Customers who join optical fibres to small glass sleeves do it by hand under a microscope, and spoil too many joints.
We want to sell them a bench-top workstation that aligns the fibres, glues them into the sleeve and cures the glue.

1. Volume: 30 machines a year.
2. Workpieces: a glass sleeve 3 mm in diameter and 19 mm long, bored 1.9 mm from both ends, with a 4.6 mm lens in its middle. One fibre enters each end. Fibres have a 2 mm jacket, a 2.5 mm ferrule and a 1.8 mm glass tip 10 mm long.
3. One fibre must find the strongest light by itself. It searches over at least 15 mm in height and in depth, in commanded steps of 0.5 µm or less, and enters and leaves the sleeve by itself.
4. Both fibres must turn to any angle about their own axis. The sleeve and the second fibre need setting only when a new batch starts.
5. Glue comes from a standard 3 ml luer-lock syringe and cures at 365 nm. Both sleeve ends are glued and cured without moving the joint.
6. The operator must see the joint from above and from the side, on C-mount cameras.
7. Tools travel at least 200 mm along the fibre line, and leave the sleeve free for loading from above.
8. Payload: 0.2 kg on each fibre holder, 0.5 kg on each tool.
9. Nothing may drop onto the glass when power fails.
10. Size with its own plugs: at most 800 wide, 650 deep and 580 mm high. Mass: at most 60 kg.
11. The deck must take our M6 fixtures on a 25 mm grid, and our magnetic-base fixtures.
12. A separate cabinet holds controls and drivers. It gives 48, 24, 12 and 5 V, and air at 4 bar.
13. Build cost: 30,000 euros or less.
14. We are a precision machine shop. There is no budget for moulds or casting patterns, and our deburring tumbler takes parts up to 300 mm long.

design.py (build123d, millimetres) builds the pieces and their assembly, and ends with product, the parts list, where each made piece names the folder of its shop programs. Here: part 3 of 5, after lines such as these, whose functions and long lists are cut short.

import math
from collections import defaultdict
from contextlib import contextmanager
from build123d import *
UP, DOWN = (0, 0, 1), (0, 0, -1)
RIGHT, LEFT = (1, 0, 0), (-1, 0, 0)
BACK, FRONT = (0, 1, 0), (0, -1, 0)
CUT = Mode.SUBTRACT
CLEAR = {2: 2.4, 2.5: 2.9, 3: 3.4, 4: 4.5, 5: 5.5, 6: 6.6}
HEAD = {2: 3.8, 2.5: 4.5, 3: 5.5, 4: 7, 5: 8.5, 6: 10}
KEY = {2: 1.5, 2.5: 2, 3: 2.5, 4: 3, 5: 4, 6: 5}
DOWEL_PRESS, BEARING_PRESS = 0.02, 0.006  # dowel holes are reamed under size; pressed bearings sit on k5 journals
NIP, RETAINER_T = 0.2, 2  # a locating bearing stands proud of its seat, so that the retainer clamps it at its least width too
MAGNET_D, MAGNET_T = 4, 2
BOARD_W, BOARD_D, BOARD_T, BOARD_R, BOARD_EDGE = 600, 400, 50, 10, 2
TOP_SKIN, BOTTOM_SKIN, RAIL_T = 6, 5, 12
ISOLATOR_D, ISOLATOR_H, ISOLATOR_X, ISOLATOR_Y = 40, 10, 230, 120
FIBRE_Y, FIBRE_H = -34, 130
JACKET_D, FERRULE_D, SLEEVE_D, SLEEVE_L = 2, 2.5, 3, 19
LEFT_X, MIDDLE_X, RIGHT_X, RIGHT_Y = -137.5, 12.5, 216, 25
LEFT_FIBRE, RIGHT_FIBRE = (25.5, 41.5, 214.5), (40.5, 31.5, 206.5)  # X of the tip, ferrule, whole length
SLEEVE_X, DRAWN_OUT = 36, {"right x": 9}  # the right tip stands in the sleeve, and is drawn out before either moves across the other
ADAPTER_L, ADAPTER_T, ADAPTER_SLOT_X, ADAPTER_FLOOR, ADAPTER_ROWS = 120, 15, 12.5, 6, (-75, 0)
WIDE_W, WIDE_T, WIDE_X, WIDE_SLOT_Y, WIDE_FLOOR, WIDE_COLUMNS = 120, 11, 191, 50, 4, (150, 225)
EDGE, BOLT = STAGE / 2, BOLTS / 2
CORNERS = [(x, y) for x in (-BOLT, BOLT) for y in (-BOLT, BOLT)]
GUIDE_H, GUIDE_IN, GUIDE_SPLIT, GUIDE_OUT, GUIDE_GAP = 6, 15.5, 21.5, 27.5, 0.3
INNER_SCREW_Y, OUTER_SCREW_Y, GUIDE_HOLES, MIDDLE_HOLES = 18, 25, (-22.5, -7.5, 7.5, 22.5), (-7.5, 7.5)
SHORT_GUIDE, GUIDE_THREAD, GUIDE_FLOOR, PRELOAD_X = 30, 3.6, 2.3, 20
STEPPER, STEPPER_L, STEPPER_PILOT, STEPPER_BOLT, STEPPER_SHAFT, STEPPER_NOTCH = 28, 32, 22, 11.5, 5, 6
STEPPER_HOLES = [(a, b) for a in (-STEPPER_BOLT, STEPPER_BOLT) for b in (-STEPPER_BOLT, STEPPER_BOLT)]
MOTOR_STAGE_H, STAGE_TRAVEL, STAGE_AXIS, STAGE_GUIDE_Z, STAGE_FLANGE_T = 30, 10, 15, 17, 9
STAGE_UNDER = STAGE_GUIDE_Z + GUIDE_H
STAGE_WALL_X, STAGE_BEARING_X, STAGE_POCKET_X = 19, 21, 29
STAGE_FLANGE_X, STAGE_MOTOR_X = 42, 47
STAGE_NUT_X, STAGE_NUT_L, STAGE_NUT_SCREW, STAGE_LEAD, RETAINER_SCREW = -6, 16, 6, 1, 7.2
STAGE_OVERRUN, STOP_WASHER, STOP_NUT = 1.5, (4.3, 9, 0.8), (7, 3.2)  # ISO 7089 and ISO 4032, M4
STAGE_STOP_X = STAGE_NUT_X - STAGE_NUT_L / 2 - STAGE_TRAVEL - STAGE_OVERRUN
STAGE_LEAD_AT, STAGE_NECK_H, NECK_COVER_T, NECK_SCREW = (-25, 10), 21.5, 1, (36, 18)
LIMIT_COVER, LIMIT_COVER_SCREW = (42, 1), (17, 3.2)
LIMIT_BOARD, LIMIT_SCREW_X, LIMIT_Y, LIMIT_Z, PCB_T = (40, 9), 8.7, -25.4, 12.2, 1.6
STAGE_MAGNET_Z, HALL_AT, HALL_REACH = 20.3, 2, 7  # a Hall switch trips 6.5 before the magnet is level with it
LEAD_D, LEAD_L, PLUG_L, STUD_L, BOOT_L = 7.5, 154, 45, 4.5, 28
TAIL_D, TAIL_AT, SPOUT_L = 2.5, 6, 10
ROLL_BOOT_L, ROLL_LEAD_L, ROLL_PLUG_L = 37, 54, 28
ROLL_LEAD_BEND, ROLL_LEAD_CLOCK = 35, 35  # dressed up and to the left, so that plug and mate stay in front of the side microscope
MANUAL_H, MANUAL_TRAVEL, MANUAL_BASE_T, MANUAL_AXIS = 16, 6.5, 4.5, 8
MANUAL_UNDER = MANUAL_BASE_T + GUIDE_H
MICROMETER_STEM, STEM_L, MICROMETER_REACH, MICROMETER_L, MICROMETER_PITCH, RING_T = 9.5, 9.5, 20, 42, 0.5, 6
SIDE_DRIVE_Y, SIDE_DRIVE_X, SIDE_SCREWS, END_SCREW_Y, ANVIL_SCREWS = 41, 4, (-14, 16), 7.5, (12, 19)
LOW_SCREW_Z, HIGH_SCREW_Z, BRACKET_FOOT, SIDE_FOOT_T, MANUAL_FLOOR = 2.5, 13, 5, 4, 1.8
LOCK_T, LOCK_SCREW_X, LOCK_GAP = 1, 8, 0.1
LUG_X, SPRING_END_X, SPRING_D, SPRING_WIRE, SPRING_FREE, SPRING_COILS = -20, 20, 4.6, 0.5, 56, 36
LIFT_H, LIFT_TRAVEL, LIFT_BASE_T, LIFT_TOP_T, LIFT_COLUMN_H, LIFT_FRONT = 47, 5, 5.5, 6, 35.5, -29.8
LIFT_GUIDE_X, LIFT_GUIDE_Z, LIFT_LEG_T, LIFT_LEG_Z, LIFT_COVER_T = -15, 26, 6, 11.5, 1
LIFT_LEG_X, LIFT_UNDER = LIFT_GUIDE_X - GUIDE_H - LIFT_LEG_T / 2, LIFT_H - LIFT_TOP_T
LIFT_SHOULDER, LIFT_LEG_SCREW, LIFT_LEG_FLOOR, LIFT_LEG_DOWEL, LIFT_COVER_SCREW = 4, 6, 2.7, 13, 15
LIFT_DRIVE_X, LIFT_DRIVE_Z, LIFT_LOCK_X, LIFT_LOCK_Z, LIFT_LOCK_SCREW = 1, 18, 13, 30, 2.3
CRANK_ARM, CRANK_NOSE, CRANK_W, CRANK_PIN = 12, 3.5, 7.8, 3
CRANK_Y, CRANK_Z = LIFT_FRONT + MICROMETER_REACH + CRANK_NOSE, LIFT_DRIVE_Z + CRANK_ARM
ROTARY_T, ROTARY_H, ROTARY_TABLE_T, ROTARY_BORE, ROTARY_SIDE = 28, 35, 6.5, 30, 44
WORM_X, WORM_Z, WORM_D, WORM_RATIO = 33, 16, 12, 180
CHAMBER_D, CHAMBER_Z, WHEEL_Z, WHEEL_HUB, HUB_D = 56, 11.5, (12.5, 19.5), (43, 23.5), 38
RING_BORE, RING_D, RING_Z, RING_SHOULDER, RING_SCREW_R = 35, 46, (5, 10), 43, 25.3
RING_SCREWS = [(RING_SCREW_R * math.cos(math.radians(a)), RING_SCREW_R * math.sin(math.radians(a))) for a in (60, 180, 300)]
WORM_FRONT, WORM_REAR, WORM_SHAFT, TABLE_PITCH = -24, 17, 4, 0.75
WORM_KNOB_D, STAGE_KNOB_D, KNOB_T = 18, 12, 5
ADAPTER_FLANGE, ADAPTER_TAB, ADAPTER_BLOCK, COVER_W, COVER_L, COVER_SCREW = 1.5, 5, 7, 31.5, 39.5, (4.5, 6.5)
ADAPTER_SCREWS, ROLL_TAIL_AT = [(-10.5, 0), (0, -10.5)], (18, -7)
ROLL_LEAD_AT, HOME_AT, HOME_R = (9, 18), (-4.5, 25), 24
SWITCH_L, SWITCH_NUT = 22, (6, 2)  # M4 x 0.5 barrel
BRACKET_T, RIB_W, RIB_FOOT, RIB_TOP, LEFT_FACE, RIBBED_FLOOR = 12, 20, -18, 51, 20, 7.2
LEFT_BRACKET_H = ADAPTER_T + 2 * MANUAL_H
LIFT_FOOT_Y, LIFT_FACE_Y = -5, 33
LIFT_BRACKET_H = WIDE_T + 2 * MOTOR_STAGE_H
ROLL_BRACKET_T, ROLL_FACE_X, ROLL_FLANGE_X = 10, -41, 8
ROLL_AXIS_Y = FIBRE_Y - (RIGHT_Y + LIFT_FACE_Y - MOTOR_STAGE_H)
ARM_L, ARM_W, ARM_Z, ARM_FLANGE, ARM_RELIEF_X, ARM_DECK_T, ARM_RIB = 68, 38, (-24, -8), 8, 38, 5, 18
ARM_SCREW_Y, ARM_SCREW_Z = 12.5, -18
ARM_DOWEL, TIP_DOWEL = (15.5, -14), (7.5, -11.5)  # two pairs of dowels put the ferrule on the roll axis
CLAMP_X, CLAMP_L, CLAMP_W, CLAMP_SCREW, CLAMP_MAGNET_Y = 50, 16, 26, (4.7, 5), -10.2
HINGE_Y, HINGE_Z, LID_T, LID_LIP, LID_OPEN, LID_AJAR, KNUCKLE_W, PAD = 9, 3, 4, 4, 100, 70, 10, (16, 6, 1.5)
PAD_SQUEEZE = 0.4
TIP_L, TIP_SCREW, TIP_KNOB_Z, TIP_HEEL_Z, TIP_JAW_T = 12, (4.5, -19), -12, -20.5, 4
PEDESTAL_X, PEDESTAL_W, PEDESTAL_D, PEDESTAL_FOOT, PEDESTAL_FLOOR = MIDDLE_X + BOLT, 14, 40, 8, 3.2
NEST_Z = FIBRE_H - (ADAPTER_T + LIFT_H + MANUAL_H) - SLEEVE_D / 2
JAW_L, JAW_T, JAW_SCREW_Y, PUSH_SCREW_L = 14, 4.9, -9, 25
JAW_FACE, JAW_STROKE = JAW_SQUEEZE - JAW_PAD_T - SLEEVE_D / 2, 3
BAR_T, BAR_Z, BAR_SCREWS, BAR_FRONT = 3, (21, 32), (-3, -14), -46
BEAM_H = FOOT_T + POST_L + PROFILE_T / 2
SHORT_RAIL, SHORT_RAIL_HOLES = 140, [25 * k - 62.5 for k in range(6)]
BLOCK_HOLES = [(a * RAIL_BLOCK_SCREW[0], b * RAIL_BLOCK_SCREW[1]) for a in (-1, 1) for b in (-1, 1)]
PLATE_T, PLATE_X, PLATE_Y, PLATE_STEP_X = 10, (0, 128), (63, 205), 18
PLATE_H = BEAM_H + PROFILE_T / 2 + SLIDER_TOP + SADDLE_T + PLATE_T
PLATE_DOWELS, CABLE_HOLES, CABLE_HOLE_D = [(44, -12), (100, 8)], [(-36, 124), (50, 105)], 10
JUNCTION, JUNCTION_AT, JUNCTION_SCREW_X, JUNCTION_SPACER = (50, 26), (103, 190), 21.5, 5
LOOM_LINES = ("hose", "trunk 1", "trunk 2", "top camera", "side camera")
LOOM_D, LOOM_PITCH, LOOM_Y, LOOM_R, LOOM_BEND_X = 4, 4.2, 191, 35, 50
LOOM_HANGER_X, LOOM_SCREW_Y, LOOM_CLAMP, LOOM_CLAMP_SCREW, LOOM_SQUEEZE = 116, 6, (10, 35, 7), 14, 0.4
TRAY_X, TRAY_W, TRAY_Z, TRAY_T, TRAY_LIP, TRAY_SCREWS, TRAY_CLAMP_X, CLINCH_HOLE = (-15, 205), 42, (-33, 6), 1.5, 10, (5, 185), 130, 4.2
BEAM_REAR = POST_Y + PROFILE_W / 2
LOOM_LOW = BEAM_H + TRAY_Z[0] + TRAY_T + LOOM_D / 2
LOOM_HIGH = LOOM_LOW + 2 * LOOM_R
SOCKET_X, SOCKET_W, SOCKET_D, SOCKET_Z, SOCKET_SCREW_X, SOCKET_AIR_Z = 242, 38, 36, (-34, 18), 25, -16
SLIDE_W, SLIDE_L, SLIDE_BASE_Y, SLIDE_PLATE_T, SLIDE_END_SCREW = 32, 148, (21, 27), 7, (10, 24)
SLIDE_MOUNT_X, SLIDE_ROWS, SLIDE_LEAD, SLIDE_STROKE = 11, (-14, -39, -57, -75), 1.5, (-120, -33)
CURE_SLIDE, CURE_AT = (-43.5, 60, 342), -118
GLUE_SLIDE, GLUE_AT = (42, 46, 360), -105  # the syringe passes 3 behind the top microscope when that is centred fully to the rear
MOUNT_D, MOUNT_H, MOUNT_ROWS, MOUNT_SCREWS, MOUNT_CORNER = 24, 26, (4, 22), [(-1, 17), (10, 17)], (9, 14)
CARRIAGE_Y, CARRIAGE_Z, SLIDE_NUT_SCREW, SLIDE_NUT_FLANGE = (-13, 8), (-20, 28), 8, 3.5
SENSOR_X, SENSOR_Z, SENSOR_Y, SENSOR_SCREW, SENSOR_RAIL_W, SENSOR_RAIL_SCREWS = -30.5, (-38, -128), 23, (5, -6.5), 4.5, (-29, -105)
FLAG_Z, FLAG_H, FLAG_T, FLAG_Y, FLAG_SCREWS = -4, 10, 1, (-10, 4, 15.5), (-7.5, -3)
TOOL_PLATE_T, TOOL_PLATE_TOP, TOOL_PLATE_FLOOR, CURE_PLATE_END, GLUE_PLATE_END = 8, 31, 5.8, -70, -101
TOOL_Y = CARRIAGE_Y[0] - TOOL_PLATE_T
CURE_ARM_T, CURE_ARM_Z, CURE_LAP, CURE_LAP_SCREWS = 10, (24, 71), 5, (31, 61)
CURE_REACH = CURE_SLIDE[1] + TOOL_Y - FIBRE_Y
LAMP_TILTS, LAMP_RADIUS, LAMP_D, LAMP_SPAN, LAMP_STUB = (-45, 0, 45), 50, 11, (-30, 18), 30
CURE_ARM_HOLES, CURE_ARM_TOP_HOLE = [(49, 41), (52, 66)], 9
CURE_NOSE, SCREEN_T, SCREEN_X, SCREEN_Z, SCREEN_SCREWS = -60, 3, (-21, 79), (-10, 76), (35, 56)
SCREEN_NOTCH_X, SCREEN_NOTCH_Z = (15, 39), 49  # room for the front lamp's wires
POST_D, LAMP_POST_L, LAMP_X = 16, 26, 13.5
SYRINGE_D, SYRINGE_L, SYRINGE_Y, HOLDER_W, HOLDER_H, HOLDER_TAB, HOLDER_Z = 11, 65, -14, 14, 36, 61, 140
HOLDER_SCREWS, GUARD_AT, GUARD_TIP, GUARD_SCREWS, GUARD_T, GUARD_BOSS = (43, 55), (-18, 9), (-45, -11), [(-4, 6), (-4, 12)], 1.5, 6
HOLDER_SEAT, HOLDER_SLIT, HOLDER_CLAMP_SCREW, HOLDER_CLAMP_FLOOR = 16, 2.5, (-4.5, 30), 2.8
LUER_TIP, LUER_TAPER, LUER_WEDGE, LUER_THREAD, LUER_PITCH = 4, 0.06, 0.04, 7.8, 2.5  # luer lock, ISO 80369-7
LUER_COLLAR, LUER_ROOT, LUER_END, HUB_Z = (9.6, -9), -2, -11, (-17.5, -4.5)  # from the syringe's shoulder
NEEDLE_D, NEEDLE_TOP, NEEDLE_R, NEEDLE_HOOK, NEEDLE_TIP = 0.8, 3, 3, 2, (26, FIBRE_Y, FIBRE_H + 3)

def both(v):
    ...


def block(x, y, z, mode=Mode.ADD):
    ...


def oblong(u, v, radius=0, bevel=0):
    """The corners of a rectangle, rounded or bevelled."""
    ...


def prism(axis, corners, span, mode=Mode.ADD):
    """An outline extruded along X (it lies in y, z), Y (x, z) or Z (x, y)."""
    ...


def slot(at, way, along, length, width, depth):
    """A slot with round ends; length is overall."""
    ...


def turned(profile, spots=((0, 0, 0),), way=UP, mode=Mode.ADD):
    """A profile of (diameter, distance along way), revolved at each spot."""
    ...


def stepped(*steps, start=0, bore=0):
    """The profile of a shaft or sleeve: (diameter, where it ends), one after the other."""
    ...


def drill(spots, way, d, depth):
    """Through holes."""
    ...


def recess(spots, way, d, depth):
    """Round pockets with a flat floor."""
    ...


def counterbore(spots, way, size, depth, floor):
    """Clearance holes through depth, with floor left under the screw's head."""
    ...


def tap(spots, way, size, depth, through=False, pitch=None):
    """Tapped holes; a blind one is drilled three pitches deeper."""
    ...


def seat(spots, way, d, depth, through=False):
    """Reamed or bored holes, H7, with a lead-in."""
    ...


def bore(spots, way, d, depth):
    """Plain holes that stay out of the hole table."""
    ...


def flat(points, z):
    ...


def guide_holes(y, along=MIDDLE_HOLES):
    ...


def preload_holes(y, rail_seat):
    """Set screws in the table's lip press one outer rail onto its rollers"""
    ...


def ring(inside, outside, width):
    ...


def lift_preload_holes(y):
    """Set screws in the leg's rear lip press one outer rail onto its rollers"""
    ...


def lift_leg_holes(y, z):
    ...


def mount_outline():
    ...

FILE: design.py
def make_board_spacer():
    return ring(3.2, 6, JUNCTION_SPACER)


def make_grommet():
    """Lines a cable hole of the carriage plate"""
    with BuildPart() as part:
        turned(stepped((CABLE_HOLE_D + 0.2, 0), (CABLE_HOLE_D + 3, 1), start=-PLATE_T, bore=CABLE_HOLE_D - 2))
    return part.part


def loom_lane(line):
    return LOOM_Y + LOOM_PITCH * (LOOM_LINES.index(line) - len(LOOM_LINES) // 2)


def make_loom_hanger():
    """Hangs under the carriage plate; a clamp presses the loom against its lower face"""
    drop, (length, width, _) = PLATE_H - PLATE_T - LOOM_HIGH - LOOM_D / 2, LOOM_CLAMP
    with BuildPart() as part:
        block(length / 2, width / 2, (-drop, 0))
        tap([(0, y, 0) for y in both(LOOM_SCREW_Y)], DOWN, 3, 7)
        tap([(0, y, -drop) for y in both(LOOM_CLAMP_SCREW)], UP, 3, 7)
    return part.part


def make_loom_clamp():
    """Squeezes the loom's lines by a tenth, at each end of the loop"""
    length, width, t = LOOM_CLAMP
    with BuildPart() as part:
        block(length / 2, width / 2, (0, t))
        block(length, len(LOOM_LINES) * LOOM_PITCH / 2, (0, LOOM_D - LOOM_SQUEEZE), CUT)
        drill([(0, y, t) for y in both(LOOM_CLAMP_SCREW)], DOWN, CLEAR[3], t)
    return part.part


def tray_nuts():
    return [(TRAY_CLAMP_X, LOOM_Y - BEAM_REAR + y) for y in both(LOOM_CLAMP_SCREW)]


def make_loom_tray():
    """The origin is on the beam's rear slot"""
    (low, top), w, t = TRAY_Z, TRAY_W, TRAY_T
    with BuildPart() as part:
        prism("X", [(0, top), (0, low, 2 * t), (w, low, 2 * t), (w, low + TRAY_LIP), (w - t, low + TRAY_LIP), (w - t, low + t, t), (t, low + t, t), (t, top)], TRAY_X)
        drill([(x, t, 0) for x in TRAY_SCREWS], FRONT, CLEAR[5], t)
        drill(flat(tray_nuts(), low + t), DOWN, CLINCH_HOLE, t)
    return part.part


def make_clinch_nut():
    with BuildPart() as part:
        turned(stepped((CLINCH_HOLE, 0), (6.3, 1.5), start=-0.9, bore=3))
    return part.part


SOCKET_AIR = (-SOCKET_W / 2, loom_lane("hose") - BEAM_REAR, SOCKET_AIR_Z)


def make_supply_socket():
    """An upright surface housing with a modular insert of 48 poles and one air way; the origin is on the beam's rear slot"""
    w, (low, top), entry = SOCKET_W / 2, SOCKET_Z, LOOM_LOW - BEAM_H
    with BuildPart() as part:
        block(SOCKET_SCREW_X + 5, (0, 5), 8)
        prism("Y", oblong(w, SOCKET_Z, 3), (0, SOCKET_D))
        block(w - 6, (SOCKET_D - 6, SOCKET_D), (low + 4, top - 4), CUT)
        prism("X", oblong((12, SOCKET_D - 2), (entry - 4, entry + 4), 2), (-w - 6, 3 - w))  # a gland for four cables
        bore([(-w - 6, loom_lane(line) - BEAM_REAR, entry) for line in LOOM_LINES[1:]], RIGHT, LOOM_D, 8)
        bore([(x, 0, 0) for x in both(SOCKET_SCREW_X)], BACK, CLEAR[5], 5)
        bore([SOCKET_AIR], RIGHT, 5, 6)
    return part.part


def make_air_fitting():
    """Push-in, M5"""
    with BuildPart() as part:
        turned(stepped((5, 0), (8, 11), (6.5, 13), start=-4, bore=2.5))
    return part.part


# ---------------------------------------------------------------- tool slides

def make_slide_base():
    front, rear = SLIDE_BASE_Y
    with BuildPart() as part:
        block(SLIDE_W / 2, SLIDE_BASE_Y, (-SLIDE_L, 0))
        tap([(0, front, z - SLIDE_L / 2) for z in SHORT_RAIL_HOLES], BACK, 3, rear - front, through=True)
        counterbore([(x, front, z) for x in both(SLIDE_MOUNT_X) for z in SLIDE_ROWS], BACK, 3, rear - front, 2.8)
        tap([(x, SLIDE_END_SCREW[1], 0) for x in both(SLIDE_END_SCREW[0])], DOWN, 3, 7)
        tap([(x, SLIDE_END_SCREW[1], -SLIDE_L) for x in both(SLIDE_END_SCREW[0])], UP, 3, 7)
        tap([(-SLIDE_W / 2, SLIDE_END_SCREW[1], z) for z in SENSOR_RAIL_SCREWS], RIGHT, 2, 6)
    return part.part


def make_slide_motor_plate():
    with BuildPart() as part:
        prism("Z", oblong(SLIDE_W / 2, (-15, SLIDE_BASE_Y[1] + 1), bevel=1.5), (0, SLIDE_PLATE_T))
        seat([(0, 0, SLIDE_PLATE_T)], DOWN, STEPPER_PILOT, SLIDE_PLATE_T, through=True)
        counterbore([(x, SLIDE_END_SCREW[1], SLIDE_PLATE_T) for x in both(SLIDE_END_SCREW[0])], DOWN, 3, SLIDE_PLATE_T, 3.8)
        counterbore(flat(STEPPER_HOLES, 0), UP, 2.5, SLIDE_PLATE_T, 4.2)
    return part.part


def make_slide_end_plate():
    with BuildPart() as part:
        prism("Z", oblong(SLIDE_W / 2, (-9, SLIDE_BASE_Y[1] + 1), bevel=1.5), (-SLIDE_PLATE_T, 0))
        seat([(0, 0, 0)], DOWN, 9, 4.5)
        drill([(0, 0, 0)], DOWN, 7, SLIDE_PLATE_T)
        counterbore([(x, SLIDE_END_SCREW[1], -SLIDE_PLATE_T) for x in both(SLIDE_END_SCREW[0])], UP, 3, SLIDE_PLATE_T, 3.8)
    return part.part


def carriage_holes(y):
    return [(b, y, a) for a, b in BLOCK_HOLES]


def make_slide_carriage():
    low, top = CARRIAGE_Z
    with BuildPart() as part:
        block(SLIDE_W / 2, CARRIAGE_Y, CARRIAGE_Z)
        drill([(0, 0, low)], UP, 10.3, top - low)
        tap([(x, 0, low) for x in both(SLIDE_NUT_SCREW)], UP, 3, 5.5)
        drill(carriage_holes(CARRIAGE_Y[0]), BACK, CLEAR[3], CARRIAGE_Y[1] - CARRIAGE_Y[0])
        tap([(-SLIDE_W / 2, y, FLAG_Z) for y in FLAG_SCREWS], RIGHT, 2, 5)
    return part.part


def make_slide_screw():
    """The screw is the shaft of the motor's rotor."""
    with BuildPart() as part:
        turned(stepped((4 + BEARING_PRESS, -SLIDE_L), (5.4, 1 - SLIDE_L), (8, SLIDE_PLATE_T - 3), (9, SLIDE_PLATE_T + 4.05), (16, SLIDE_PLATE_T + STEPPER_L - 4.05), start=-SLIDE_L - 4))
    return part.part


def make_slide_nut():
    with BuildPart() as part:
        turned(stepped((22, 0), (10.2, 11.5), start=-SLIDE_NUT_FLANGE, bore=8.06))
        bore([spot for v in both(SLIDE_NUT_SCREW) for spot in ((v, 0, 0), (0, v, 0))], DOWN, CLEAR[3], SLIDE_NUT_FLANGE)
    return part.part


def make_slide_mount():
    """Stands a tool slide on the carriage plate"""
    with BuildPart() as part:
        prism("Z", mount_outline(), (0, MOUNT_H))
        counterbore(flat(MOUNT_SCREWS, MOUNT_H), DOWN, 4, MOUNT_H, 17)
        tap([(x, 0, z) for x in both(SLIDE_MOUNT_X) for z in MOUNT_ROWS], BACK, 3, 8)
    return part.part


def sensor_holes(y):
    return [(SENSOR_X + x, y, z + SENSOR_SCREW[1]) for z in SENSOR_Z for x in both(SENSOR_SCREW[0])]


def make_sensor_rail():
    side, rear = -SLIDE_W / 2, SLIDE_BASE_Y[1]
    with BuildPart() as part:
        block((side - SENSOR_RAIL_W, side), (17, rear), (-SLIDE_L, -1))
        for z in SENSOR_Z:
            block((SENSOR_X - 7.5, side), (SENSOR_Y, rear), (z - 11, z + 6))
        tap(sensor_holes(SENSOR_Y), BACK, 2.5, rear - SENSOR_Y, through=True)
        counterbore([(side - SENSOR_RAIL_W, SLIDE_END_SCREW[1], z) for z in SENSOR_RAIL_SCREWS], RIGHT, 2, SENSOR_RAIL_W, 2.5)
    return part.part


def make_photo_sensor():
    """The origin is on its back, level with the beam."""
    with BuildPart() as part:
        block(7.4, (-6, 0), (-9.5, 13))
        for side in both(1):
            block((side * 2.5, side * 7), (-15, -6), 3)
        block(6, (-5.5, -0.5), (13, 18))
        bore([(x, 0, SENSOR_SCREW[1]) for x in both(SENSOR_SCREW[0])], FRONT, CLEAR[2.5], 6)
    return part.part


def make_limit_flag():
    t, side, (start, run, tip) = FLAG_T, -SLIDE_W / 2, FLAG_Y
    blade = SENSOR_X - t / 2
    with BuildPart() as part:
        prism("Z", [(side, start), (side, run + t, 2 * t), (blade + t, run + t, t), (blade + t, tip), (blade, tip), (blade, run, 2 * t), (side - t, run, t), (side - t, start)], FLAG_H / 2)
        drill([(side - t, y, 0) for y in FLAG_SCREWS], RIGHT, CLEAR[2], t)
    return part.part


def tool_plate(end):
    """The origin is the middle of the carriage's four screws, on the plate's front."""
    w, b = SLIDE_W / 2, 2
    prism("Y", [(-w, end), (w, end), (w, TOOL_PLATE_TOP - b), (w - b, TOOL_PLATE_TOP), (b - w, TOOL_PLATE_TOP), (-w, TOOL_PLATE_TOP - b)], (0, TOOL_PLATE_T))
    counterbore(carriage_holes(0), BACK, 3, TOOL_PLATE_T, TOOL_PLATE_FLOOR)


def make_curing_plate():
    low = FIBRE_H - CURE_SLIDE[2] - CURE_AT
    with BuildPart() as part:
        tool_plate(CURE_PLATE_END)
        block((-SLIDE_W / 2, CURE_LAP - SLIDE_W / 2), (0, TOOL_PLATE_T), (CURE_PLATE_END, low + CURE_ARM_Z[1]), CUT)
        tap([(CURE_LAP - SLIDE_W / 2, TOOL_PLATE_T / 2, low + z) for z in CURE_LAP_SCREWS], RIGHT, 3, 8)
    return part.part


def lamp_posts():
    """Y and Z of each lamp's post, from the fibre."""
    return [(LAMP_RADIUS * math.sin(math.radians(a)), LAMP_RADIUS * math.cos(math.radians(a))) for a in LAMP_TILTS]


def make_curing_arm():
    """The origin is on the fibre, in the plane of the arm's left face."""
    (low, top), rear, nose = CURE_ARM_Z, CURE_REACH + TOOL_PLATE_T, CURE_NOSE
    with BuildPart() as part:
        prism("X", [(rear, low), (rear, top - 0.2), (nose + 8, top - 0.2), (nose, top - 8), (nose, low + 4), (nose + 4, low), (-33, low), (-28, low + 5), (-22, 41, 3.5), (27, 41, 3.5),
                    (27, low + 5), (32, low)], (0, CURE_ARM_T))  # its lower corners clear the left tip's screws at any roll
        block((CURE_LAP, CURE_ARM_T), (CURE_REACH, rear), CURE_ARM_Z, CUT)
        drill([(0, y, z) for y, z in lamp_posts()], RIGHT, CLEAR[5], CURE_ARM_T)
        counterbore([(0, CURE_REACH + TOOL_PLATE_T / 2, z) for z in CURE_LAP_SCREWS], RIGHT, 3, CURE_LAP, 3)
        tap([(CURE_ARM_T / 2, nose, z) for z in SCREEN_SCREWS], BACK, 3, 6)
        tap([(CURE_ARM_T / 2, CURE_ARM_TOP_HOLE, top - 0.2)], DOWN, 3, 5)
        tap([(0, y, z) for y, z in CURE_ARM_HOLES], RIGHT, 3, 5)
    return part.part


def make_curing_screen():
    """Stands on the curing arm's nose and shares its origin"""
    front = CURE_NOSE - SCREEN_T
    with BuildPart() as part:
        prism("Y", oblong(SCREEN_X, SCREEN_Z, 5), (front, CURE_NOSE))
        prism("Y", oblong(SCREEN_NOTCH_X, (SCREEN_NOTCH_Z, 2 * SCREEN_Z[1]), 3.2), (front, CURE_NOSE), CUT)  # round corners
        drill([(CURE_ARM_T / 2, front, z) for z in SCREEN_SCREWS], BACK, CLEAR[3], SCREEN_T)
    return part.part


def make_lamp_post():
    with BuildPart() as part:
        turned([(0, 0), (POST_D - 1, 0), (POST_D, 0.5), (POST_D, LAMP_POST_L - 0.5), (POST_D - 1, LAMP_POST_L), (0, LAMP_POST_L)])
        drill([(POST_D / 2, 0, LAMP_X)], LEFT, LAMP_D + 0.1, POST_D)
        tap([(0, 0, 0)], UP, 5, LAMP_X - LAMP_D / 2 + 1, through=True)
        tap([(0, 0, LAMP_POST_L)], DOWN, 4, LAMP_POST_L - LAMP_X - LAMP_D / 2 + 1, through=True)
    return part.part


def make_curing_lamp():
    """It shines toward -Z; the origin is where the post grips it."""
    tip, top = LAMP_SPAN
    with BuildPart() as part:
        turned([(0, tip), (8, tip), (9, tip + 8), (LAMP_D, tip + 9), (LAMP_D, top - 1), (LAMP_D - 2, top), (3.5, top), (3.5, top + LAMP_STUB), (0, top + LAMP_STUB)])
    return part.part


def make_dispenser_plate():
    low = HOLDER_Z - GLUE_SLIDE[2] - GLUE_AT
    with BuildPart() as part:
        tool_plate(GLUE_PLATE_END)
        tap([(0, 0, low + z) for z in HOLDER_SCREWS], BACK, 3, TOOL_PLATE_T, through=True)
    return part.part

def make_syringe_holder():
    """A slit collar; the origin is at its lower edge, on the tool plate's front. The syringe's luer collar and the needle's hub pass down through it."""
    w, front, gap = HOLDER_W / 2, SYRINGE_Y - 7, HOLDER_SLIT / 2
    with BuildPart() as part:
        prism("Z", [(-w, 0), (-w, front + 1.5), (1.5 - w, front), (w - 1.5, front), (w, front + 1.5), (w, 0)], (0, HOLDER_H))
        block(w, (-4, 0), (0, HOLDER_TAB))
        recess([(0, SYRINGE_Y, HOLDER_H)], DOWN, SYRINGE_D + 0.05, HOLDER_H - HOLDER_SEAT)
        drill([(0, SYRINGE_Y, 0)], UP, LUER_COLLAR[0] + 0.4, HOLDER_SEAT)
        slit = [(-gap, 0), (-gap, HOLDER_H + HOLDER_SLIT, gap), (w, HOLDER_H + HOLDER_SLIT), (w, HOLDER_H), (gap, HOLDER_H), (gap, 0)]
        prism("Y", slit, (SYRINGE_Y, 0), CUT)  # frees the right half, which the screw draws onto the barrel
        slot((0, front, HOLDER_H / 2), BACK, UP, 22, 4.2, 3)  # shows the level of the glue
        drill([(0, -4, z) for z in HOLDER_SCREWS], BACK, CLEAR[3], 4)
        counterbore([(w, *HOLDER_CLAMP_SCREW)], LEFT, 3, w - gap, HOLDER_CLAMP_FLOOR)
        tap([(-w, *HOLDER_CLAMP_SCREW)], RIGHT, 3, w - gap, through=True)
        tap([(-w, y, z) for y, z in GUARD_SCREWS], RIGHT, 2, w - gap, through=True)
    return part.part


def luer_cone(z, tight=0):
    return (LUER_TIP - tight + LUER_TAPER * (z - LUER_END), z)


def make_syringe():
    """A 3 ml luer-lock barrel with its air cap; its shoulder is z = 0."""
    collar, mouth = LUER_COLLAR
    with BuildPart() as part:
        turned([(0, LUER_END), luer_cone(LUER_END), luer_cone(LUER_ROOT), (LUER_THREAD, LUER_ROOT), (LUER_THREAD, mouth), (collar, mouth), (collar, 0), (SYRINGE_D, 0), (SYRINGE_D, SYRINGE_L),
                (6, SYRINGE_L), (6, SYRINGE_L + 5), (0, SYRINGE_L + 5)])
        prism("Z", oblong(9, 4, 2), (SYRINGE_L - 3, SYRINGE_L))
        bore([(0, 0, 2)], UP, SYRINGE_D - 1.6, SYRINGE_L - 6)
        bore([(0, 0, LUER_END)], UP, 2.2, SYRINGE_L + 5 - LUER_END)
    return part.part


def make_needle_hub():
    """Its thread draws it onto the syringe's cone, where it wedges."""
    (low, top), floor, tube = HUB_Z, NEEDLE_TOP - HOLDER_SEAT, NEEDLE_D + 0.05
    with BuildPart() as part:
        turned([(tube, low), (3, low), (6, low + 3), (6, LUER_COLLAR[1]), (LUER_THREAD, LUER_COLLAR[1]), (LUER_THREAD, top), luer_cone(top, LUER_WEDGE), luer_cone(floor + 1, LUER_WEDGE), (tube, floor)])
    return part.part


def needle_path():
    """From the needle's upper end: down, level over the sleeve's clamp, and down again at 45 degrees to its tip."""
    tip = Vector(NEEDLE_TIP) - Vector(GLUE_SLIDE[0], GLUE_SLIDE[1] + TOOL_Y + SYRINGE_Y, HOLDER_Z + NEEDLE_TOP)
    across = Vector(tip.X, tip.Y, 0).normalized()
    return [Vector(0, 0, 0), Vector(0, 0, tip.Z + NEEDLE_HOOK), tip + (Vector(UP) - across) * NEEDLE_HOOK, tip]


def make_needle():
    with BuildPart() as part:
        with BuildLine():
            FilletPolyline(*needle_path(), radius=NEEDLE_R)
        with BuildSketch():
            Circle(NEEDLE_D / 2)
            Circle(NEEDLE_D / 4, mode=CUT)
        sweep()
    return part.part


def make_needle_guard():
    """A bent finger beside the needle; drawn in the holder's Y and Z."""
    (y, z), (tip_y, tip_z) = GUARD_AT, GUARD_TIP
    with BuildPart() as part:
        prism("Z", [(-1, z + 6, 1), (y - 2.5, z + 6, 3), (y - 2.5, -4.5, 1), (tip_y, tip_z), (tip_y, tip_z - 2.5), (y + 2.5, -8.5, 3), (y + 2.5, z - 6, 1), (-1, z - 6, 1)], (0, GUARD_T))
        drill(flat(GUARD_SCREWS, GUARD_T), DOWN, CLEAR[2], GUARD_T)
    return part.part


def make_guard_spacer():
    return ring(2.2, 4, GUARD_BOSS)


# ---------------------------------------------------------------- screws, pins, magnets

def hexagon_socket(z, key, depth):
    with BuildSketch(Plane.XY.offset(z)) as sketch:
        RegularPolygon(key / 2, 6, major_radius=False)
    extrude(sketch.sketch, -depth, mode=CUT)


def make_screw(kind, d, length):
    """ISO 4762 cap, ISO 7380 button, ISO 10642 countersunk or ISO 4026 set screw."""
    tip = [(0, -length), (0.76 * d, -length), (d, 0.12 * d - length)]
    head, top, key = {
        "Cap": ([(d, 0), (HEAD[d], 0), (HEAD[d], 0.9 * d), (0.9 * HEAD[d], d)], d, KEY[d]),
        "Button": ([(d, 0), (1.9 * d, 0), (1.9 * d, 0.08 * d), (1.72 * d, 0.22 * d), (0.8 * d, 0.55 * d)], 0.55 * d, 0.62 * d),
        "Countersunk": ([(d, -0.62 * d), (2.24 * d, 0)], 0, 0.6 * d),
        "Set": ([(d, 0)], 0, 0.5 * d),
    }[kind]
    with BuildPart() as part:
        turned(tip + head + [(0, top)])
        hexagon_socket(top, key, 0.4 * d)
    return part.part


def make_dowel(d, length):
    with BuildPart() as part:
        turned([(0, 0), (0.8 * d, 0), (d, 0.1 * d), (d, length - 0.1 * d), (0.8 * d, length), (0, length)])
    return part.part


def make_magnet():
    with BuildPart() as part:
        turned(stepped((MAGNET_D, MAGNET_T)))
    return part.part


# ---------------------------------------------------------------- assembly

PLACES = defaultdict(list)
BODIES = defaultdict(list, frame=[])
ORDER, JOINS, JOINTS, COUPLES, FOLLOWERS, STOPS, SPRINGS, DRIVES, CABLES = [], [], [], [], [], [], [], [], []
benches = [ORDER]


def facing(at, z, x=None):
    """A place at a point, with its Z (and X) along the given ways."""
    return Plane(origin=at, z_dir=z, x_dir=x).location


def against(way):
    return tuple(-v for v in way)


def join(a, b, how):
    JOINS.append([a, b, how])


class Site:
    """A sub-assembly's own frame: it notes each copy's place, body and step in the order of assembly."""

    def __init__(self, place, body):
        self.place, self.body = place, body

    def at(self, place, body=None):
        return Site(self.place * place, body or self.body)

    def on(self, body):
        return Site(self.place, body)

    def point(self, *p):
        return [round(v, 3) for v in (self.place * Pos(*p)).position]

    def way(self, v):
        return [round(c, 6) for c in (self.place * Pos(*v)).position - self.place.position]

    def copy(self, piece, place=Pos()):
        PLACES[piece].append(self.place * place)
        BODIES[self.body].append(name := f"{piece}-{len(PLACES[piece])}")
        return name

    def step(self, names, way, travel=60):
        benches[-1].append({"put": list(names), "from": self.way(against(way)), "travel": travel})
        return names

    def put(self, piece, way, place=Pos(), travel=60):
        return self.step([self.copy(piece, place)], way, travel)[0]

    def unit(self, fixed, moving, body, way, place=Pos(), travel=60, moving_place=None):
        """The fixed and the moving part of something bought, put in together."""
        return self.step([self.copy(fixed, place), self.on(body).copy(moving, moving_place or place)], way, travel)

    def bearing(self, name, body, way, place, travel=40):
        return self.unit(f"{name} outer ring", f"{name} inner ring", body, way, place, travel)

    def screws(self, name, spots, way):
        length = float(name.rpartition("x")[2])
        return self.step([self.copy(name, facing(spot, against(way))) for spot in spots], way, length + 8)

    def screws_under(self, name, spots, way, blocks, shift):
        """Screws of a rail, put in while its blocks are pushed aside."""
        self.screws(name, spots, way)
        benches[-1][-1]["aside"] = {piece: self.way(shift) for piece in blocks}

    @contextmanager
    def aside(self, name, way, travel=80):
        """What is put inside is built on the bench and then fitted as one."""
        benches.append([])
        yield
        steps = benches.pop()
        benches[-1].append({"group": name, "steps": steps})
        self.step([f"@{name}"], way, travel)

    def joint(self, name, kind, moves, at, axis, **more):
        JOINTS.append({"name": name, "type": kind, "on": self.body, "moves": moves, "at": self.point(*at), "axis": self.way(axis), **more})

    def via(self, point, way):
        return [self.body, self.point(*point), self.way(way)]


def cable(d, *through, finish="dark grey rubber"):
    CABLES.append({"d": d, "finish": finish, "through": list(through)})


def geared(site, name, axis, at, ratio, between, motor, **rating):
    """The rotor's own hinge, its gearing to the joint, and the drive's rating."""
    site.joint(f"{name} rotor", "hinge", f"{name} rotor", at, axis)
    COUPLES.append({"follows": f"{name} rotor", "drive": name, "ratio": ratio, "between": between, "unit": True})
    DRIVES.append({"joint": name, "by": motor, **rating})


def fit_guides(base, table, z, screw):
    """Two crossed-roller pairs on a base whose rail seat is at z."""
    for turn in (0, 180):
        base.unit("Inner rail", "Outer rail", table, DOWN, Pos(0, 0, z) * Rot(0, 0, turn))
    base.screws(screw, flat(guide_holes(INNER_SCREW_Y, GUIDE_HOLES), z + GUIDE_THREAD), DOWN)


def fit_table(table, piece, z):
    """A table on the outer rails; the set screws in its lip take up the rollers' play."""
    top = table.put(piece, DOWN)
    table.screws("Cap screw M3x6", flat(guide_holes(OUTER_SCREW_Y), z + GUIDE_H + GUIDE_FLOOR), DOWN)
    table.screws("Set screw M2x2.5", preload_holes(GUIDE_OUT + 2.5, z), FRONT)
    return top


def build_breadboard(deck):
    bottom = deck.put("Bottom skin", DOWN, Pos(0, 0, -BOARD_T))
    level = Pos(0, 0, BOTTOM_SKIN - BOARD_T)
    inner = [deck.put("Front rail", DOWN, level * Rot(0, 0, turn) * Pos(0, -BOARD_D / 2, 0)) for turn in (0, 180)]
    inner += [deck.put("Side rail", DOWN, level * Rot(0, 0, turn) * Pos(0, -BOARD_W / 2, 0)) for turn in both(90)]
    inner += [deck.put("Honeycomb core", DOWN, level)]
    top = deck.put("Top skin", DOWN)
    for piece in inner:
        join(piece, bottom, "glue")
        join(piece, top, "glue")
    for x in both(ISOLATOR_X):
        for y in both(ISOLATOR_Y):
            join(deck.put("Isolator", UP, Pos(x, y, -BOARD_T), 12), bottom, "glue")
    for x in (LEFT_X, MIDDLE_X):
        deck.put("Adapter plate", DOWN, Pos(x, FIBRE_Y, 0))
        deck.screws("Cap screw M6x12", [(x + a, y, ADAPTER_FLOOR) for a in both(ADAPTER_SLOT_X) for y in ADAPTER_ROWS], DOWN)
    deck.put("Wide adapter plate", DOWN, Pos(WIDE_X, RIGHT_Y, 0))
    deck.screws("Cap screw M6x10", [(x, RIGHT_Y + y, WIDE_FLOOR) for x in WIDE_COLUMNS for y in both(WIDE_SLOT_Y)], DOWN)


def build_motor_stage(base, name, speed, low=-STAGE_TRAVEL, **limits):
    """Returns the site on its table."""
    table, rotor = base.on(name), base.on(f"{name} rotor")
    along = lambda x, y=0, z=STAGE_AXIS: facing((x, y, z), RIGHT, FRONT) * Rot(0, 0, 180)
    with base.aside(f"{name} drive", DOWN):
        base.put("Stage base", DOWN)
        base.bearing("Stage bearing", rotor.body, LEFT, along(STAGE_BEARING_X))
        base.put("Stage retainer", DOWN, along(STAGE_POCKET_X), 30)
        base.screws("Button screw M2.5x6", [(STAGE_POCKET_X + RETAINER_T, y, STAGE_AXIS) for y in both(RETAINER_SCREW)], LEFT)
        screw, nut = rotor.unit("Stage ball screw", "Stage ball nut", name, RIGHT, Pos(0, 0, STAGE_AXIS), 75, Pos(STAGE_NUT_X, 0, STAGE_AXIS))
        rotor.put("Stage locknut", LEFT, along(STAGE_POCKET_X), 25)
        rotor.put("Stop washer", RIGHT, along(STAGE_STOP_X - STOP_WASHER[2]), 10)
        rotor.put("Stop nut", RIGHT, along(STAGE_STOP_X - STOP_WASHER[2] - STOP_NUT[1]), 10)
        with base.aside(f"{name} motor", LEFT, 25):
            motor = base.unit("Stage motor", "Stage rotor", rotor.body, LEFT, along(STAGE_MOTOR_X), 20)
            clutch = rotor.put("Small coupling", RIGHT, along(STAGE_POCKET_X + 4), 15)
        base.screws("Cap screw M2.5x30", [(STAGE_MOTOR_X + STEPPER_L - STEPPER_NOTCH, a, STAGE_AXIS + b) for a, b in STEPPER_HOLES], LEFT)
        knob_x = STAGE_MOTOR_X + STEPPER_L + 1
        rotor.put("Stage knob", LEFT, along(knob_x), 12)
        rotor.screws("Set screw M2.5x3", [(knob_x + KNOB_T / 2, STEPPER_SHAFT / 2 + 3, STAGE_AXIS)], FRONT)
        base.put("Motor lead", LEFT, along(STAGE_MOTOR_X, *STAGE_LEAD_AT), 45)
        base.put("Coupling cover", DOWN, travel=20)
        base.screws("Cap screw M2x5", [(NECK_SCREW[0], -GUIDE_IN - NECK_COVER_T - 0.2, NECK_SCREW[1])], BACK)
    base.screws("Cap screw M4x10", flat(CORNERS, 4.5), DOWN)
    fit_guides(base, name, STAGE_GUIDE_Z, "Cap screw M2x8")
    top = fit_table(table, "Stage table", STAGE_GUIDE_Z)
    table.screws("Cap screw M3x8", [(STAGE_NUT_X, y, STAGE_UNDER + 3.5) for y in both(STAGE_NUT_SCREW)], DOWN)
    join(table.put("Magnet", BACK, facing((0, -EDGE, STAGE_MAGNET_Z), BACK), 8), top, "glue")
    base.put("Limit board", BACK, facing((0, LIMIT_Y, LIMIT_Z), FRONT, RIGHT), 12)
    base.screws("Cap screw M2x5", [(x, LIMIT_Y - PCB_T, LIMIT_Z) for x in both(LIMIT_SCREW_X)], BACK)
    base.put("Limit cover", BACK, facing((0, -EDGE, 0), FRONT, RIGHT), 12)
    base.screws("Button screw M2.5x6", [(x, -EDGE - LIMIT_COVER[1], LIMIT_COVER_SCREW[1]) for x in both(LIMIT_COVER_SCREW[0])], BACK)
    join(clutch, screw, "clamp")
    join(clutch, motor[1], "clamp")
    base.joint(name, "slide", name, (0, 0, STAGE_UNDER), RIGHT, range=[low, STAGE_TRAVEL], **limits)
    geared(base, name, RIGHT, (STAGE_BEARING_X, 0, STAGE_AXIS), -360 / STAGE_LEAD, [screw, nut], motor, rated=56, peak=112, speed=speed)  # at 40% current
    (y, z), x, spout, board = STAGE_LEAD_AT, STAGE_MOTOR_X, STAGE_MOTOR_X + BOOT_L - SPOUT_L / 2, LIMIT_Y - PCB_T - 1.8
    cable(TAIL_D, base.via((x + 21, 0, STAGE_AXIS + 17), LEFT), base.via((x + 10, -12, STAGE_AXIS + 17), FRONT), base.via((x + 8, y, z + TAIL_AT + 8), DOWN), base.via((x + 16, y, z + TAIL_AT), RIGHT),
          base.via((spout, y, z + TAIL_AT), RIGHT), finish="grey rubber")
    cable(1.5, base.via((1.5, board + 0.3, LIMIT_Z), RIGHT), base.via((LIMIT_SCREW_X, board, LIMIT_Z + 3), RIGHT), base.via((EDGE - 1, board, STAGE_FLANGE_T + 1.5), RIGHT),
          *(base.via((face, -EDGE - 1.5, z - TAIL_AT), RIGHT) for face in (STAGE_FLANGE_X, x)), *(base.via((spout - back, y, z - TAIL_AT), RIGHT) for back in (SPOUT_L, 0)), finish="grey rubber")
    return table.at(Pos(0, 0, MOTOR_STAGE_H))


def fit_micrometer(base, name, place, way, travel, kind="Micrometer", **limits):
    """The head at place, pushing along way; its thimble turns through travel mm each way."""
    sleeve, spindle = base.unit(f"{kind} sleeve", f"{kind} spindle", f"{name} thimble", way, facing(place, way), 35)
    base.joint(f"{name} thimble", "screw", f"{name} thimble", place, way, pitch=MICROMETER_PITCH, range=list(both(360 * travel / MICROMETER_PITCH)), **limits)
    return spindle


def build_manual_stage(base, name, beside, **limits):
    """The micrometer lies beside the stage or on its centre line. Returns the site on its table."""
    table = base.on(name)
    base.put("Manual base", DOWN)
    base.screws("Button screw M4x6", flat(CORNERS, MANUAL_FLOOR), DOWN)
    fit_guides(base, name, MANUAL_BASE_T, "Cap screw M2x6")
    spring_z = MANUAL_BASE_T + SPRING_D / 2
    spring = base.put("Return spring", DOWN, facing((LUG_X, 0, spring_z), RIGHT), 20)
    pushed = fit_table(table, "Manual table", MANUAL_BASE_T)
    if beside:
        pushed = table.put("Anvil", LEFT, travel=20)
        table.screws("Cap screw M2.5x8", [(EDGE + 4, y, HIGH_SCREW_Z) for y in ANVIL_SCREWS], LEFT)
        base.put("Side bracket", FRONT, travel=30)
        base.screws("Button screw M2.5x10", [(x, EDGE + SIDE_FOOT_T, LOW_SCREW_Z) for x in SIDE_SCREWS], FRONT)
        head, grub, way = (SIDE_DRIVE_X, SIDE_DRIVE_Y, MANUAL_AXIS), SIDE_DRIVE_Y + MICROMETER_STEM / 2 + 4, FRONT
    else:
        base.put("End bracket", RIGHT, travel=20)
        base.screws("Cap screw M2.5x25", [(-EDGE - MICROMETER_REACH, y, LOW_SCREW_Z) for y in both(END_SCREW_Y)], RIGHT)
        head, grub, way = (-EDGE - MICROMETER_REACH, 0, MANUAL_AXIS), -MICROMETER_STEM / 2 - 4, BACK
    spindle = fit_micrometer(base, name, head, RIGHT, MANUAL_TRAVEL, **limits)
    base.screws("Set screw M3x4", [(head[0] + RING_T / 2, grub, MANUAL_AXIS)], way)
    side = base.at(Rot(0, 0, 0 if beside else 180))
    plate = side.put("Lock plate", BACK, facing((0, -EDGE, 0), FRONT, RIGHT), 15)
    side.screws("Cap screw M2x5", [(x, -EDGE - LOCK_T, LOW_SCREW_Z) for x in both(LOCK_SCREW_X)], BACK)
    lock = side.on(name).screws("Thumb screw M3x6", [(0, -EDGE - LOCK_T - 0.2, HIGH_SCREW_Z)], BACK)[0]  # released; half a turn clamps the plate to the table
    base.joint(name, "slide", name, (0, 0, MANUAL_UNDER), RIGHT, range=list(both(MANUAL_TRAVEL)))
    FOLLOWERS.append({"joint": name, "between": [pushed, spindle], "toward": -1})
    STOPS.extend({"joint": name, "at": end, "between": [lock, plate]} for end in both(MANUAL_TRAVEL))
    SPRINGS.append({"copy": spring, "from": [base.body, base.point(SPRING_END_X, 0, spring_z)], "to": [name, base.point(LUG_X, 0, spring_z)]})
    return table.at(Pos(0, 0, MANUAL_H))


def build_lift_stage(base, name):
    """The load's weight keeps the table on the crank, and the crank on the micrometer."""
    table, crank = base.on(name), base.on(f"{name} crank")
    column = base.put("Lift base", DOWN)
    base.screws("Button screw M4x8", flat(CORNERS, 2.8), DOWN)
    lever = crank.put("Lift crank", DOWN, Pos(LIFT_DRIVE_X, CRANK_Y, CRANK_Z), 35)
    join(base.put("Dowel 3x24", LEFT, facing((LIFT_DRIVE_X - 12, CRANK_Y, CRANK_Z), RIGHT), 40), column, "press")
    spindle = fit_micrometer(base, name, (LIFT_DRIVE_X, LIFT_FRONT, LIFT_DRIVE_Z), BACK, LIFT_TRAVEL, "Black micrometer", after={"dispenser": 30, **DRAWN_OUT})
    base.screws("Set screw M3x4", [(LIFT_DRIVE_X + MICROMETER_STEM / 2 + 4, LIFT_FRONT + RING_T / 2, LIFT_DRIVE_Z)], LEFT)
    for along in (UP, DOWN):
        base.unit("Short inner rail", "Short outer rail", name, RIGHT, facing((LIFT_GUIDE_X, 0, LIFT_GUIDE_Z), LEFT, along), 30)
    base.screws("Cap screw M2x8", [(LIFT_GUIDE_X - GUIDE_THREAD, y, LIFT_GUIDE_Z + z) for z, y in guide_holes(INNER_SCREW_Y)], RIGHT)
    leg = table.put("Lift leg", RIGHT, travel=20)
    table.screws("Cap screw M3x6", [(LIFT_GUIDE_X - GUIDE_H - GUIDE_FLOOR, y, LIFT_GUIDE_Z + z) for z, y in guide_holes(OUTER_SCREW_Y)], RIGHT)
    table.screws("Set screw M2x2.5", lift_preload_holes(GUIDE_OUT + 2.5), FRONT)
    for spot in lift_leg_holes(LIFT_LEG_DOWEL, LIFT_UNDER - 5):
        join(table.put("Dowel 3x10", DOWN, Pos(*spot), 15), leg, "press")
    top = table.put("Lift table", DOWN)
    table.screws("Cap screw M3x8", lift_leg_holes(LIFT_LEG_SCREW, LIFT_UNDER + LIFT_LEG_FLOOR), DOWN)
    table.put("Lift cover", LEFT, facing((EDGE, 0, 0), RIGHT, BACK), 15)
    table.screws("Cap screw M2x5", [(EDGE + LIFT_COVER_T, y, LIFT_H - LIFT_TOP_T / 2) for y in both(LIFT_COVER_SCREW)], LEFT)
    plate = table.put("Lift lock plate", BACK, facing((LIFT_LOCK_X, -EDGE, 0), FRONT, RIGHT), 50)
    table.screws("Cap screw M2x5", [(LIFT_LOCK_X + x, -EDGE - LOCK_T, LIFT_H - LIFT_TOP_T / 2) for x in both(LIFT_LOCK_SCREW)], BACK)
    lock = base.screws("Thumb screw M3x6", [(LIFT_LOCK_X, -EDGE - LOCK_T - 0.2, LIFT_LOCK_Z)], BACK)[0]  # released
    swing = math.degrees(math.asin(LIFT_TRAVEL / CRANK_ARM))
    base.joint(f"{name} crank", "hinge", crank.body, (LIFT_DRIVE_X, CRANK_Y, CRANK_Z), RIGHT, range=list(both(swing)))
    base.joint(name, "slide", name, (LIFT_GUIDE_X, 0, LIFT_GUIDE_Z), UP, range=list(both(LIFT_TRAVEL)))
    FOLLOWERS.append({"joint": f"{name} crank", "between": [lever, spindle], "toward": -1})
    FOLLOWERS.append({"joint": name, "between": [top, lever], "toward": -1})
    STOPS.extend({"joint": name, "at": end, "between": [plate, lock]} for end in both(LIFT_TRAVEL))
    return table.at(Pos(0, 0, LIFT_H))


def build_rotary_stage(base, name, turn, **limits):
    """turn: 180 if the stage stands upside down, so that its table and lead are turned back."""
    table, rotor = base.on(name), base.on(f"{name} rotor")
    along = lambda y, x=WORM_X, z=WORM_Z: facing((x, y, z), BACK, RIGHT)
    base.put("Rotary housing", DOWN)
    base.bearing("Table bearing", name, UP, Pos(0, 0, RING_Z[0]), 20)
    base.put("Ring retainer", UP, Pos(0, 0, RING_Z[0] - RETAINER_T), 15)
    base.screws("Cap screw M2x6", flat(RING_SCREWS, RING_Z[0] - RETAINER_T), UP)
    with base.aside(f"{name} spindle", DOWN, 40):
        spindle = table.put("Rotary table", DOWN, Rot(0, 0, turn))
        wheel = table.put("Worm wheel", UP, travel=30)
        table.screws("Set screw M2.5x4", [(0, -RING_BORE / 2 - 4, WHEEL_HUB[1] - 2)], BACK)
        join(table.put("Magnet", UP, Pos(HOME_AT[0], HOME_R, ROTARY_H - ROTARY_TABLE_T), 5), spindle, "glue")
    table.put("Table locknut", UP, facing((0, 0, RING_Z[0]), DOWN), 15)
    _, front = base.bearing("Bearing 684", rotor.body, FRONT, along(WORM_FRONT - 4), 65)
    with base.aside(f"{name} worm", FRONT, 75):
        worm = rotor.put("Worm", FRONT, Pos(WORM_X, 0, WORM_Z))
        _, rear = base.bearing("Bearing 625", rotor.body, FRONT, along(WORM_REAR), 25)
        clutch = rotor.put("Small coupling", FRONT, along(WORM_REAR + 6), 20)
    adapter = base.at(Pos(WORM_X, EDGE, WORM_Z))
    adapter.put("Motor adapter", FRONT, travel=25)
    adapter.screws("Cap screw M2.5x6", [(x, 2.6, z) for x, z in ADAPTER_SCREWS], FRONT)
    motor = base.unit("Roll motor", "Roll rotor", rotor.body, FRONT, along(EDGE + ADAPTER_BLOCK), 20)
    adapter.screws("Cap screw M2.5x30", [(a, ADAPTER_BLOCK + STEPPER_L - STEPPER_NOTCH, b) for a, b in STEPPER_HOLES], FRONT)
    adapter.put("Motor cover", FRONT, travel=50)
    adapter.screws("Cap screw M2x5", [(COVER_W / 2, COVER_SCREW[0], z) for z in both(COVER_SCREW[1])], LEFT)
    base.put("Home switch", FRONT, along(HOME_R - 2, *HOME_AT), 60)
    base.put("Switch nut", FRONT, along(EDGE, *HOME_AT), 20)
    base.put("Roll lead", FRONT, along(EDGE + ADAPTER_TAB, *ROLL_LEAD_AT) * Rot(0, 0, ROLL_LEAD_CLOCK + turn), 8)
    knob_y = -EDGE - KNOB_T - 0.5
    rotor.put("Worm knob", BACK, along(knob_y), 12)
    rotor.screws("Set screw M2.5x3", [(WORM_X + WORM_SHAFT / 2 + 3, knob_y + KNOB_T / 2, WORM_Z)], LEFT)
    for a, b, how in ((front, worm, "press"), (rear, worm, "press"), (clutch, worm, "clamp"), (clutch, motor[1], "clamp")):
        join(a, b, how)
    base.joint(name, "hinge", name, (0, 0, RING_Z[1]), UP, range=[-180, 180], **limits)
    geared(base, name, BACK, (WORM_X, WORM_REAR, WORM_Z), WORM_RATIO, [worm, wheel], motor, rated=1.1, peak=2.1, speed=20)
    boot = base.at(along(EDGE + ADAPTER_TAB, *ROLL_LEAD_AT) * Rot(0, 0, ROLL_LEAD_CLOCK))
    spout = lambda side: [boot.via((0, side * TAIL_AT, ROLL_BOOT_L - depth), UP) for depth in (SPOUT_L, SPOUT_L / 2)]
    cable(TAIL_D, *(adapter.via((-w / 2, *ROLL_TAIL_AT), LEFT) for w in (STEPPER, COVER_W)), *spout(1), finish="grey rubber")
    cable(TAIL_D, base.via((HOME_AT[0], HOME_R - 2 + SWITCH_L, HOME_AT[1]), BACK), *spout(-1), finish="grey rubber")


def build_fibre_arm(face, toward):
    """face: on the fibre at the rotary table's face, square to the board; toward: 1 if the arm points to +X."""
    arm, out = face.at(Rot(0, 0, 0 if toward > 0 else 180)), (toward, 0, 0)
    table = f"Rotary table-{len(PLACES['Rotary table'])}"
    for y in both(ARM_DOWEL[0]):
        join(arm.put("Dowel 3x10", LEFT, facing((-5, y, ARM_DOWEL[1]), RIGHT), 15), table, "press")
    beam = arm.put("Fibre arm", LEFT, travel=20)
    arm.screws("Cap screw M3x14", [(ARM_FLANGE, y, ARM_SCREW_Z) for y in both(ARM_SCREW_Y)], LEFT)
    for y in both(TIP_DOWEL[0]):
        join(arm.put("Dowel 3x10", LEFT, facing((ARM_L - 5, y, TIP_DOWEL[1]), RIGHT), 15), beam, "press")
    tip = face.at(Pos(toward * (ARM_L + TIP_L / 2), 0, 0))
    tip.put("Tip block", against(out), travel=20)
    tip.screws("Cap screw M3x18", [(toward * TIP_L / 2, y, TIP_SCREW[1]) for y in both(TIP_SCREW[0])], against(out))
    clamp = face.at(Pos(toward * CLAMP_X, 0, 0))
    body = clamp.put("Fibre clamp", DOWN, travel=20)
    clamp.screws("Cap screw M2x10", [(x, -CLAMP_SCREW[1], ARM_Z[1] + 5.5) for x in both(CLAMP_SCREW[0])], DOWN)
    join(clamp.put("Magnet", DOWN, Pos(0, CLAMP_MAGNET_Y, HINGE_Z - LID_T / 2 - MAGNET_T), 8), body, "glue")
    return body


def load_fibre(face, body, name, toward, pigtail, tip_x, lid_open):
    """The fibre comes through the rotary table's bore; then the tip jaw and the clamp's lid are fitted."""
    tip, clamp, out = face.at(Pos(toward * (ARM_L + TIP_L / 2), 0, 0)), face.at(Pos(toward * CLAMP_X, 0, 0)), (toward, 0, 0)
    strand = face.copy(pigtail, facing((tip_x - face.point(0, 0, 0)[0], 0, 0), against(out)))
    benches[-1].append({"put": [strand], "path": [[-toward * 6, 0, 0], [0, 0, 7], [-toward * 260, 0, 0]]})
    tip.put("Tip jaw", BACK, travel=30)
    tip.put("Shoulder screw", BACK, facing((0, -ARM_W / 2, TIP_HEEL_Z), FRONT), 20)
    tip.screws("Thumb screw M3x10", [(0, -ARM_W / 2 - TIP_JAW_T, TIP_KNOB_Z)], BACK)
    lid = clamp.at(Pos(0, HINGE_Y, HINGE_Z) * Rot(-lid_open, 0, 0), f"{name} lid")
    with clamp.aside(f"{name} lid", DOWN, 30):
        cover = lid.put("Clamp lid", DOWN)
        join(lid.put("Clamp pad", UP, Pos(0, -HINGE_Y, -LID_T / 2 - PAD_SQUEEZE), 10), cover, "glue")
    join(clamp.put("Dowel 2x16", against(out), facing((-CLAMP_L / 2, HINGE_Y, HINGE_Z), RIGHT), 18), body, "press")
    clamp.joint(lid.body, "hinge", lid.body, (0, HINGE_Y, HINGE_Z), LEFT, range=[-lid_open, LID_OPEN - lid_open], holds_by="posed" if lid_open else "hand", after={"curing": 60})
    STOPS.extend({"joint": lid.body, "at": end, "between": [cover, body]} for end in (-lid_open, LID_OPEN - lid_open))


def build_left_stack(deck):
    top = build_manual_stage(deck.at(Pos(LEFT_X, FIBRE_Y, ADAPTER_T)), "left x", False)
    top = build_manual_stage(top.at(Rot(0, 0, 90)), "left y", True).at(Rot(0, 0, -90))
    axis = FIBRE_H - LEFT_BRACKET_H
    top.put("Ribbed bracket", DOWN)
    top.screws("Cap screw M4x12", [(x, y, RIBBED_FLOOR) for x in (-BOLT, 0) for y in both(BOLT)], DOWN)
    face = top.at(Pos(LEFT_FACE + ROTARY_H, 0, axis), "left roll")
    with top.aside("left rotator", DOWN, 90):
        build_rotary_stage(top.at(facing((LEFT_FACE, 0, axis), RIGHT, DOWN)), "left roll", 180, after={"curing": 70})
        clamp = build_fibre_arm(face, 1)
    top.screws("Cap screw M4x12", [(LEFT_FACE - 6, y, axis + z) for y, z in CORNERS], RIGHT)
    load_fibre(face, clamp, "left", 1, "Left fibre", LEFT_FIBRE[0], 0)


def build_right_stack(deck):
    top = build_motor_stage(deck.at(Pos(RIGHT_X, RIGHT_Y, WIDE_T) * Rot(0, 0, 90)), "right y", 10, after=DRAWN_OUT)
    top = build_motor_stage(top.at(Rot(0, 0, -90)), "right x", 10, low=-2)  # the controller ends its way in 0.2 short of the lens
    top.put("Lift bracket", DOWN)
    top.screws("Cap screw M4x12", [(x, y, 6) for x in both(BOLT) for y in (0, BOLT)], DOWN)
    upright = build_motor_stage(top.at(facing((0, LIFT_FACE_Y, FIBRE_H - LIFT_BRACKET_H), FRONT, UP)), "right z", 5, after=DRAWN_OUT)
    face = top.at(Pos(0, LIFT_FACE_Y - MOTOR_STAGE_H, FIBRE_H - LIFT_BRACKET_H), upright.body)
    face.put("Roll bracket", BACK, travel=30)
    face.screws("Cap screw M4x12", [(x, -5.8, z) for x in (-BOLT, 0) for z in both(BOLT)], BACK)
    table = face.at(Pos(ROLL_FACE_X - ROTARY_H, ROLL_AXIS_Y, 0), "right roll")
    with face.aside("right rotator", DOWN, 90):
        build_rotary_stage(face.at(facing((ROLL_FACE_X, ROLL_AXIS_Y, 0), LEFT, UP)), "right roll", 0)
        clamp = build_fibre_arm(table, -1)
    face.screws("Cap screw M4x12", [(ROLL_FACE_X + 5.8, ROLL_AXIS_Y + y, z) for y, z in CORNERS], LEFT)
    load_fibre(table, clamp, "right", -1, "Right fibre", RIGHT_FIBRE[0], LID_AJAR)


def build_middle_stack(deck):
    top = build_lift_stage(deck.at(Pos(MIDDLE_X, FIBRE_Y, ADAPTER_T)), "middle z")
    top = build_manual_stage(top.at(Rot(0, 0, 90)), "middle y", True, after=DRAWN_OUT).at(Rot(0, 0, -90))
    nest = top.at(Pos(PEDESTAL_X - MIDDLE_X, 0, 0))
    nest.put("Pedestal", DOWN)
    nest.screws("Cap screw M4x8", [(0, y, PEDESTAL_FLOOR) for y in both(BOLT)], DOWN)
    nest.put("Clamp bracket", BACK, travel=55)
    for side in both(1):
        nest.screws("Countersunk screw M3x8", [(side * (PEDESTAL_W / 2 + BAR_T), y, sum(BAR_Z) / 2) for y in BAR_SCREWS], (-side, 0, 0))
    nest.put("Sleeve", DOWN, facing((SLEEVE_X - PEDESTAL_X - SLEEVE_L / 2, 0, NEST_Z + SLEEVE_D / 2), RIGHT), 15)
    with nest.aside("sleeve jaw", DOWN, 15):
        jaw = nest.put("Sleeve jaw", DOWN, Pos(0, 0, NEST_Z))
        join(nest.put("Jaw pad", FRONT, facing((0, JAW_FACE, NEST_Z + SLEEVE_D / 2), BACK, RIGHT), 10), jaw, "glue")
    nest.put("Shoulder screw", DOWN, Pos(0, JAW_SCREW_Y, NEST_Z), 20)
    nest.screws("Thumb screw M3x25", [(0, -SLEEVE_D / 2 - JAW_L - PUSH_SCREW_L, NEST_Z + JAW_T / 2)], BACK)
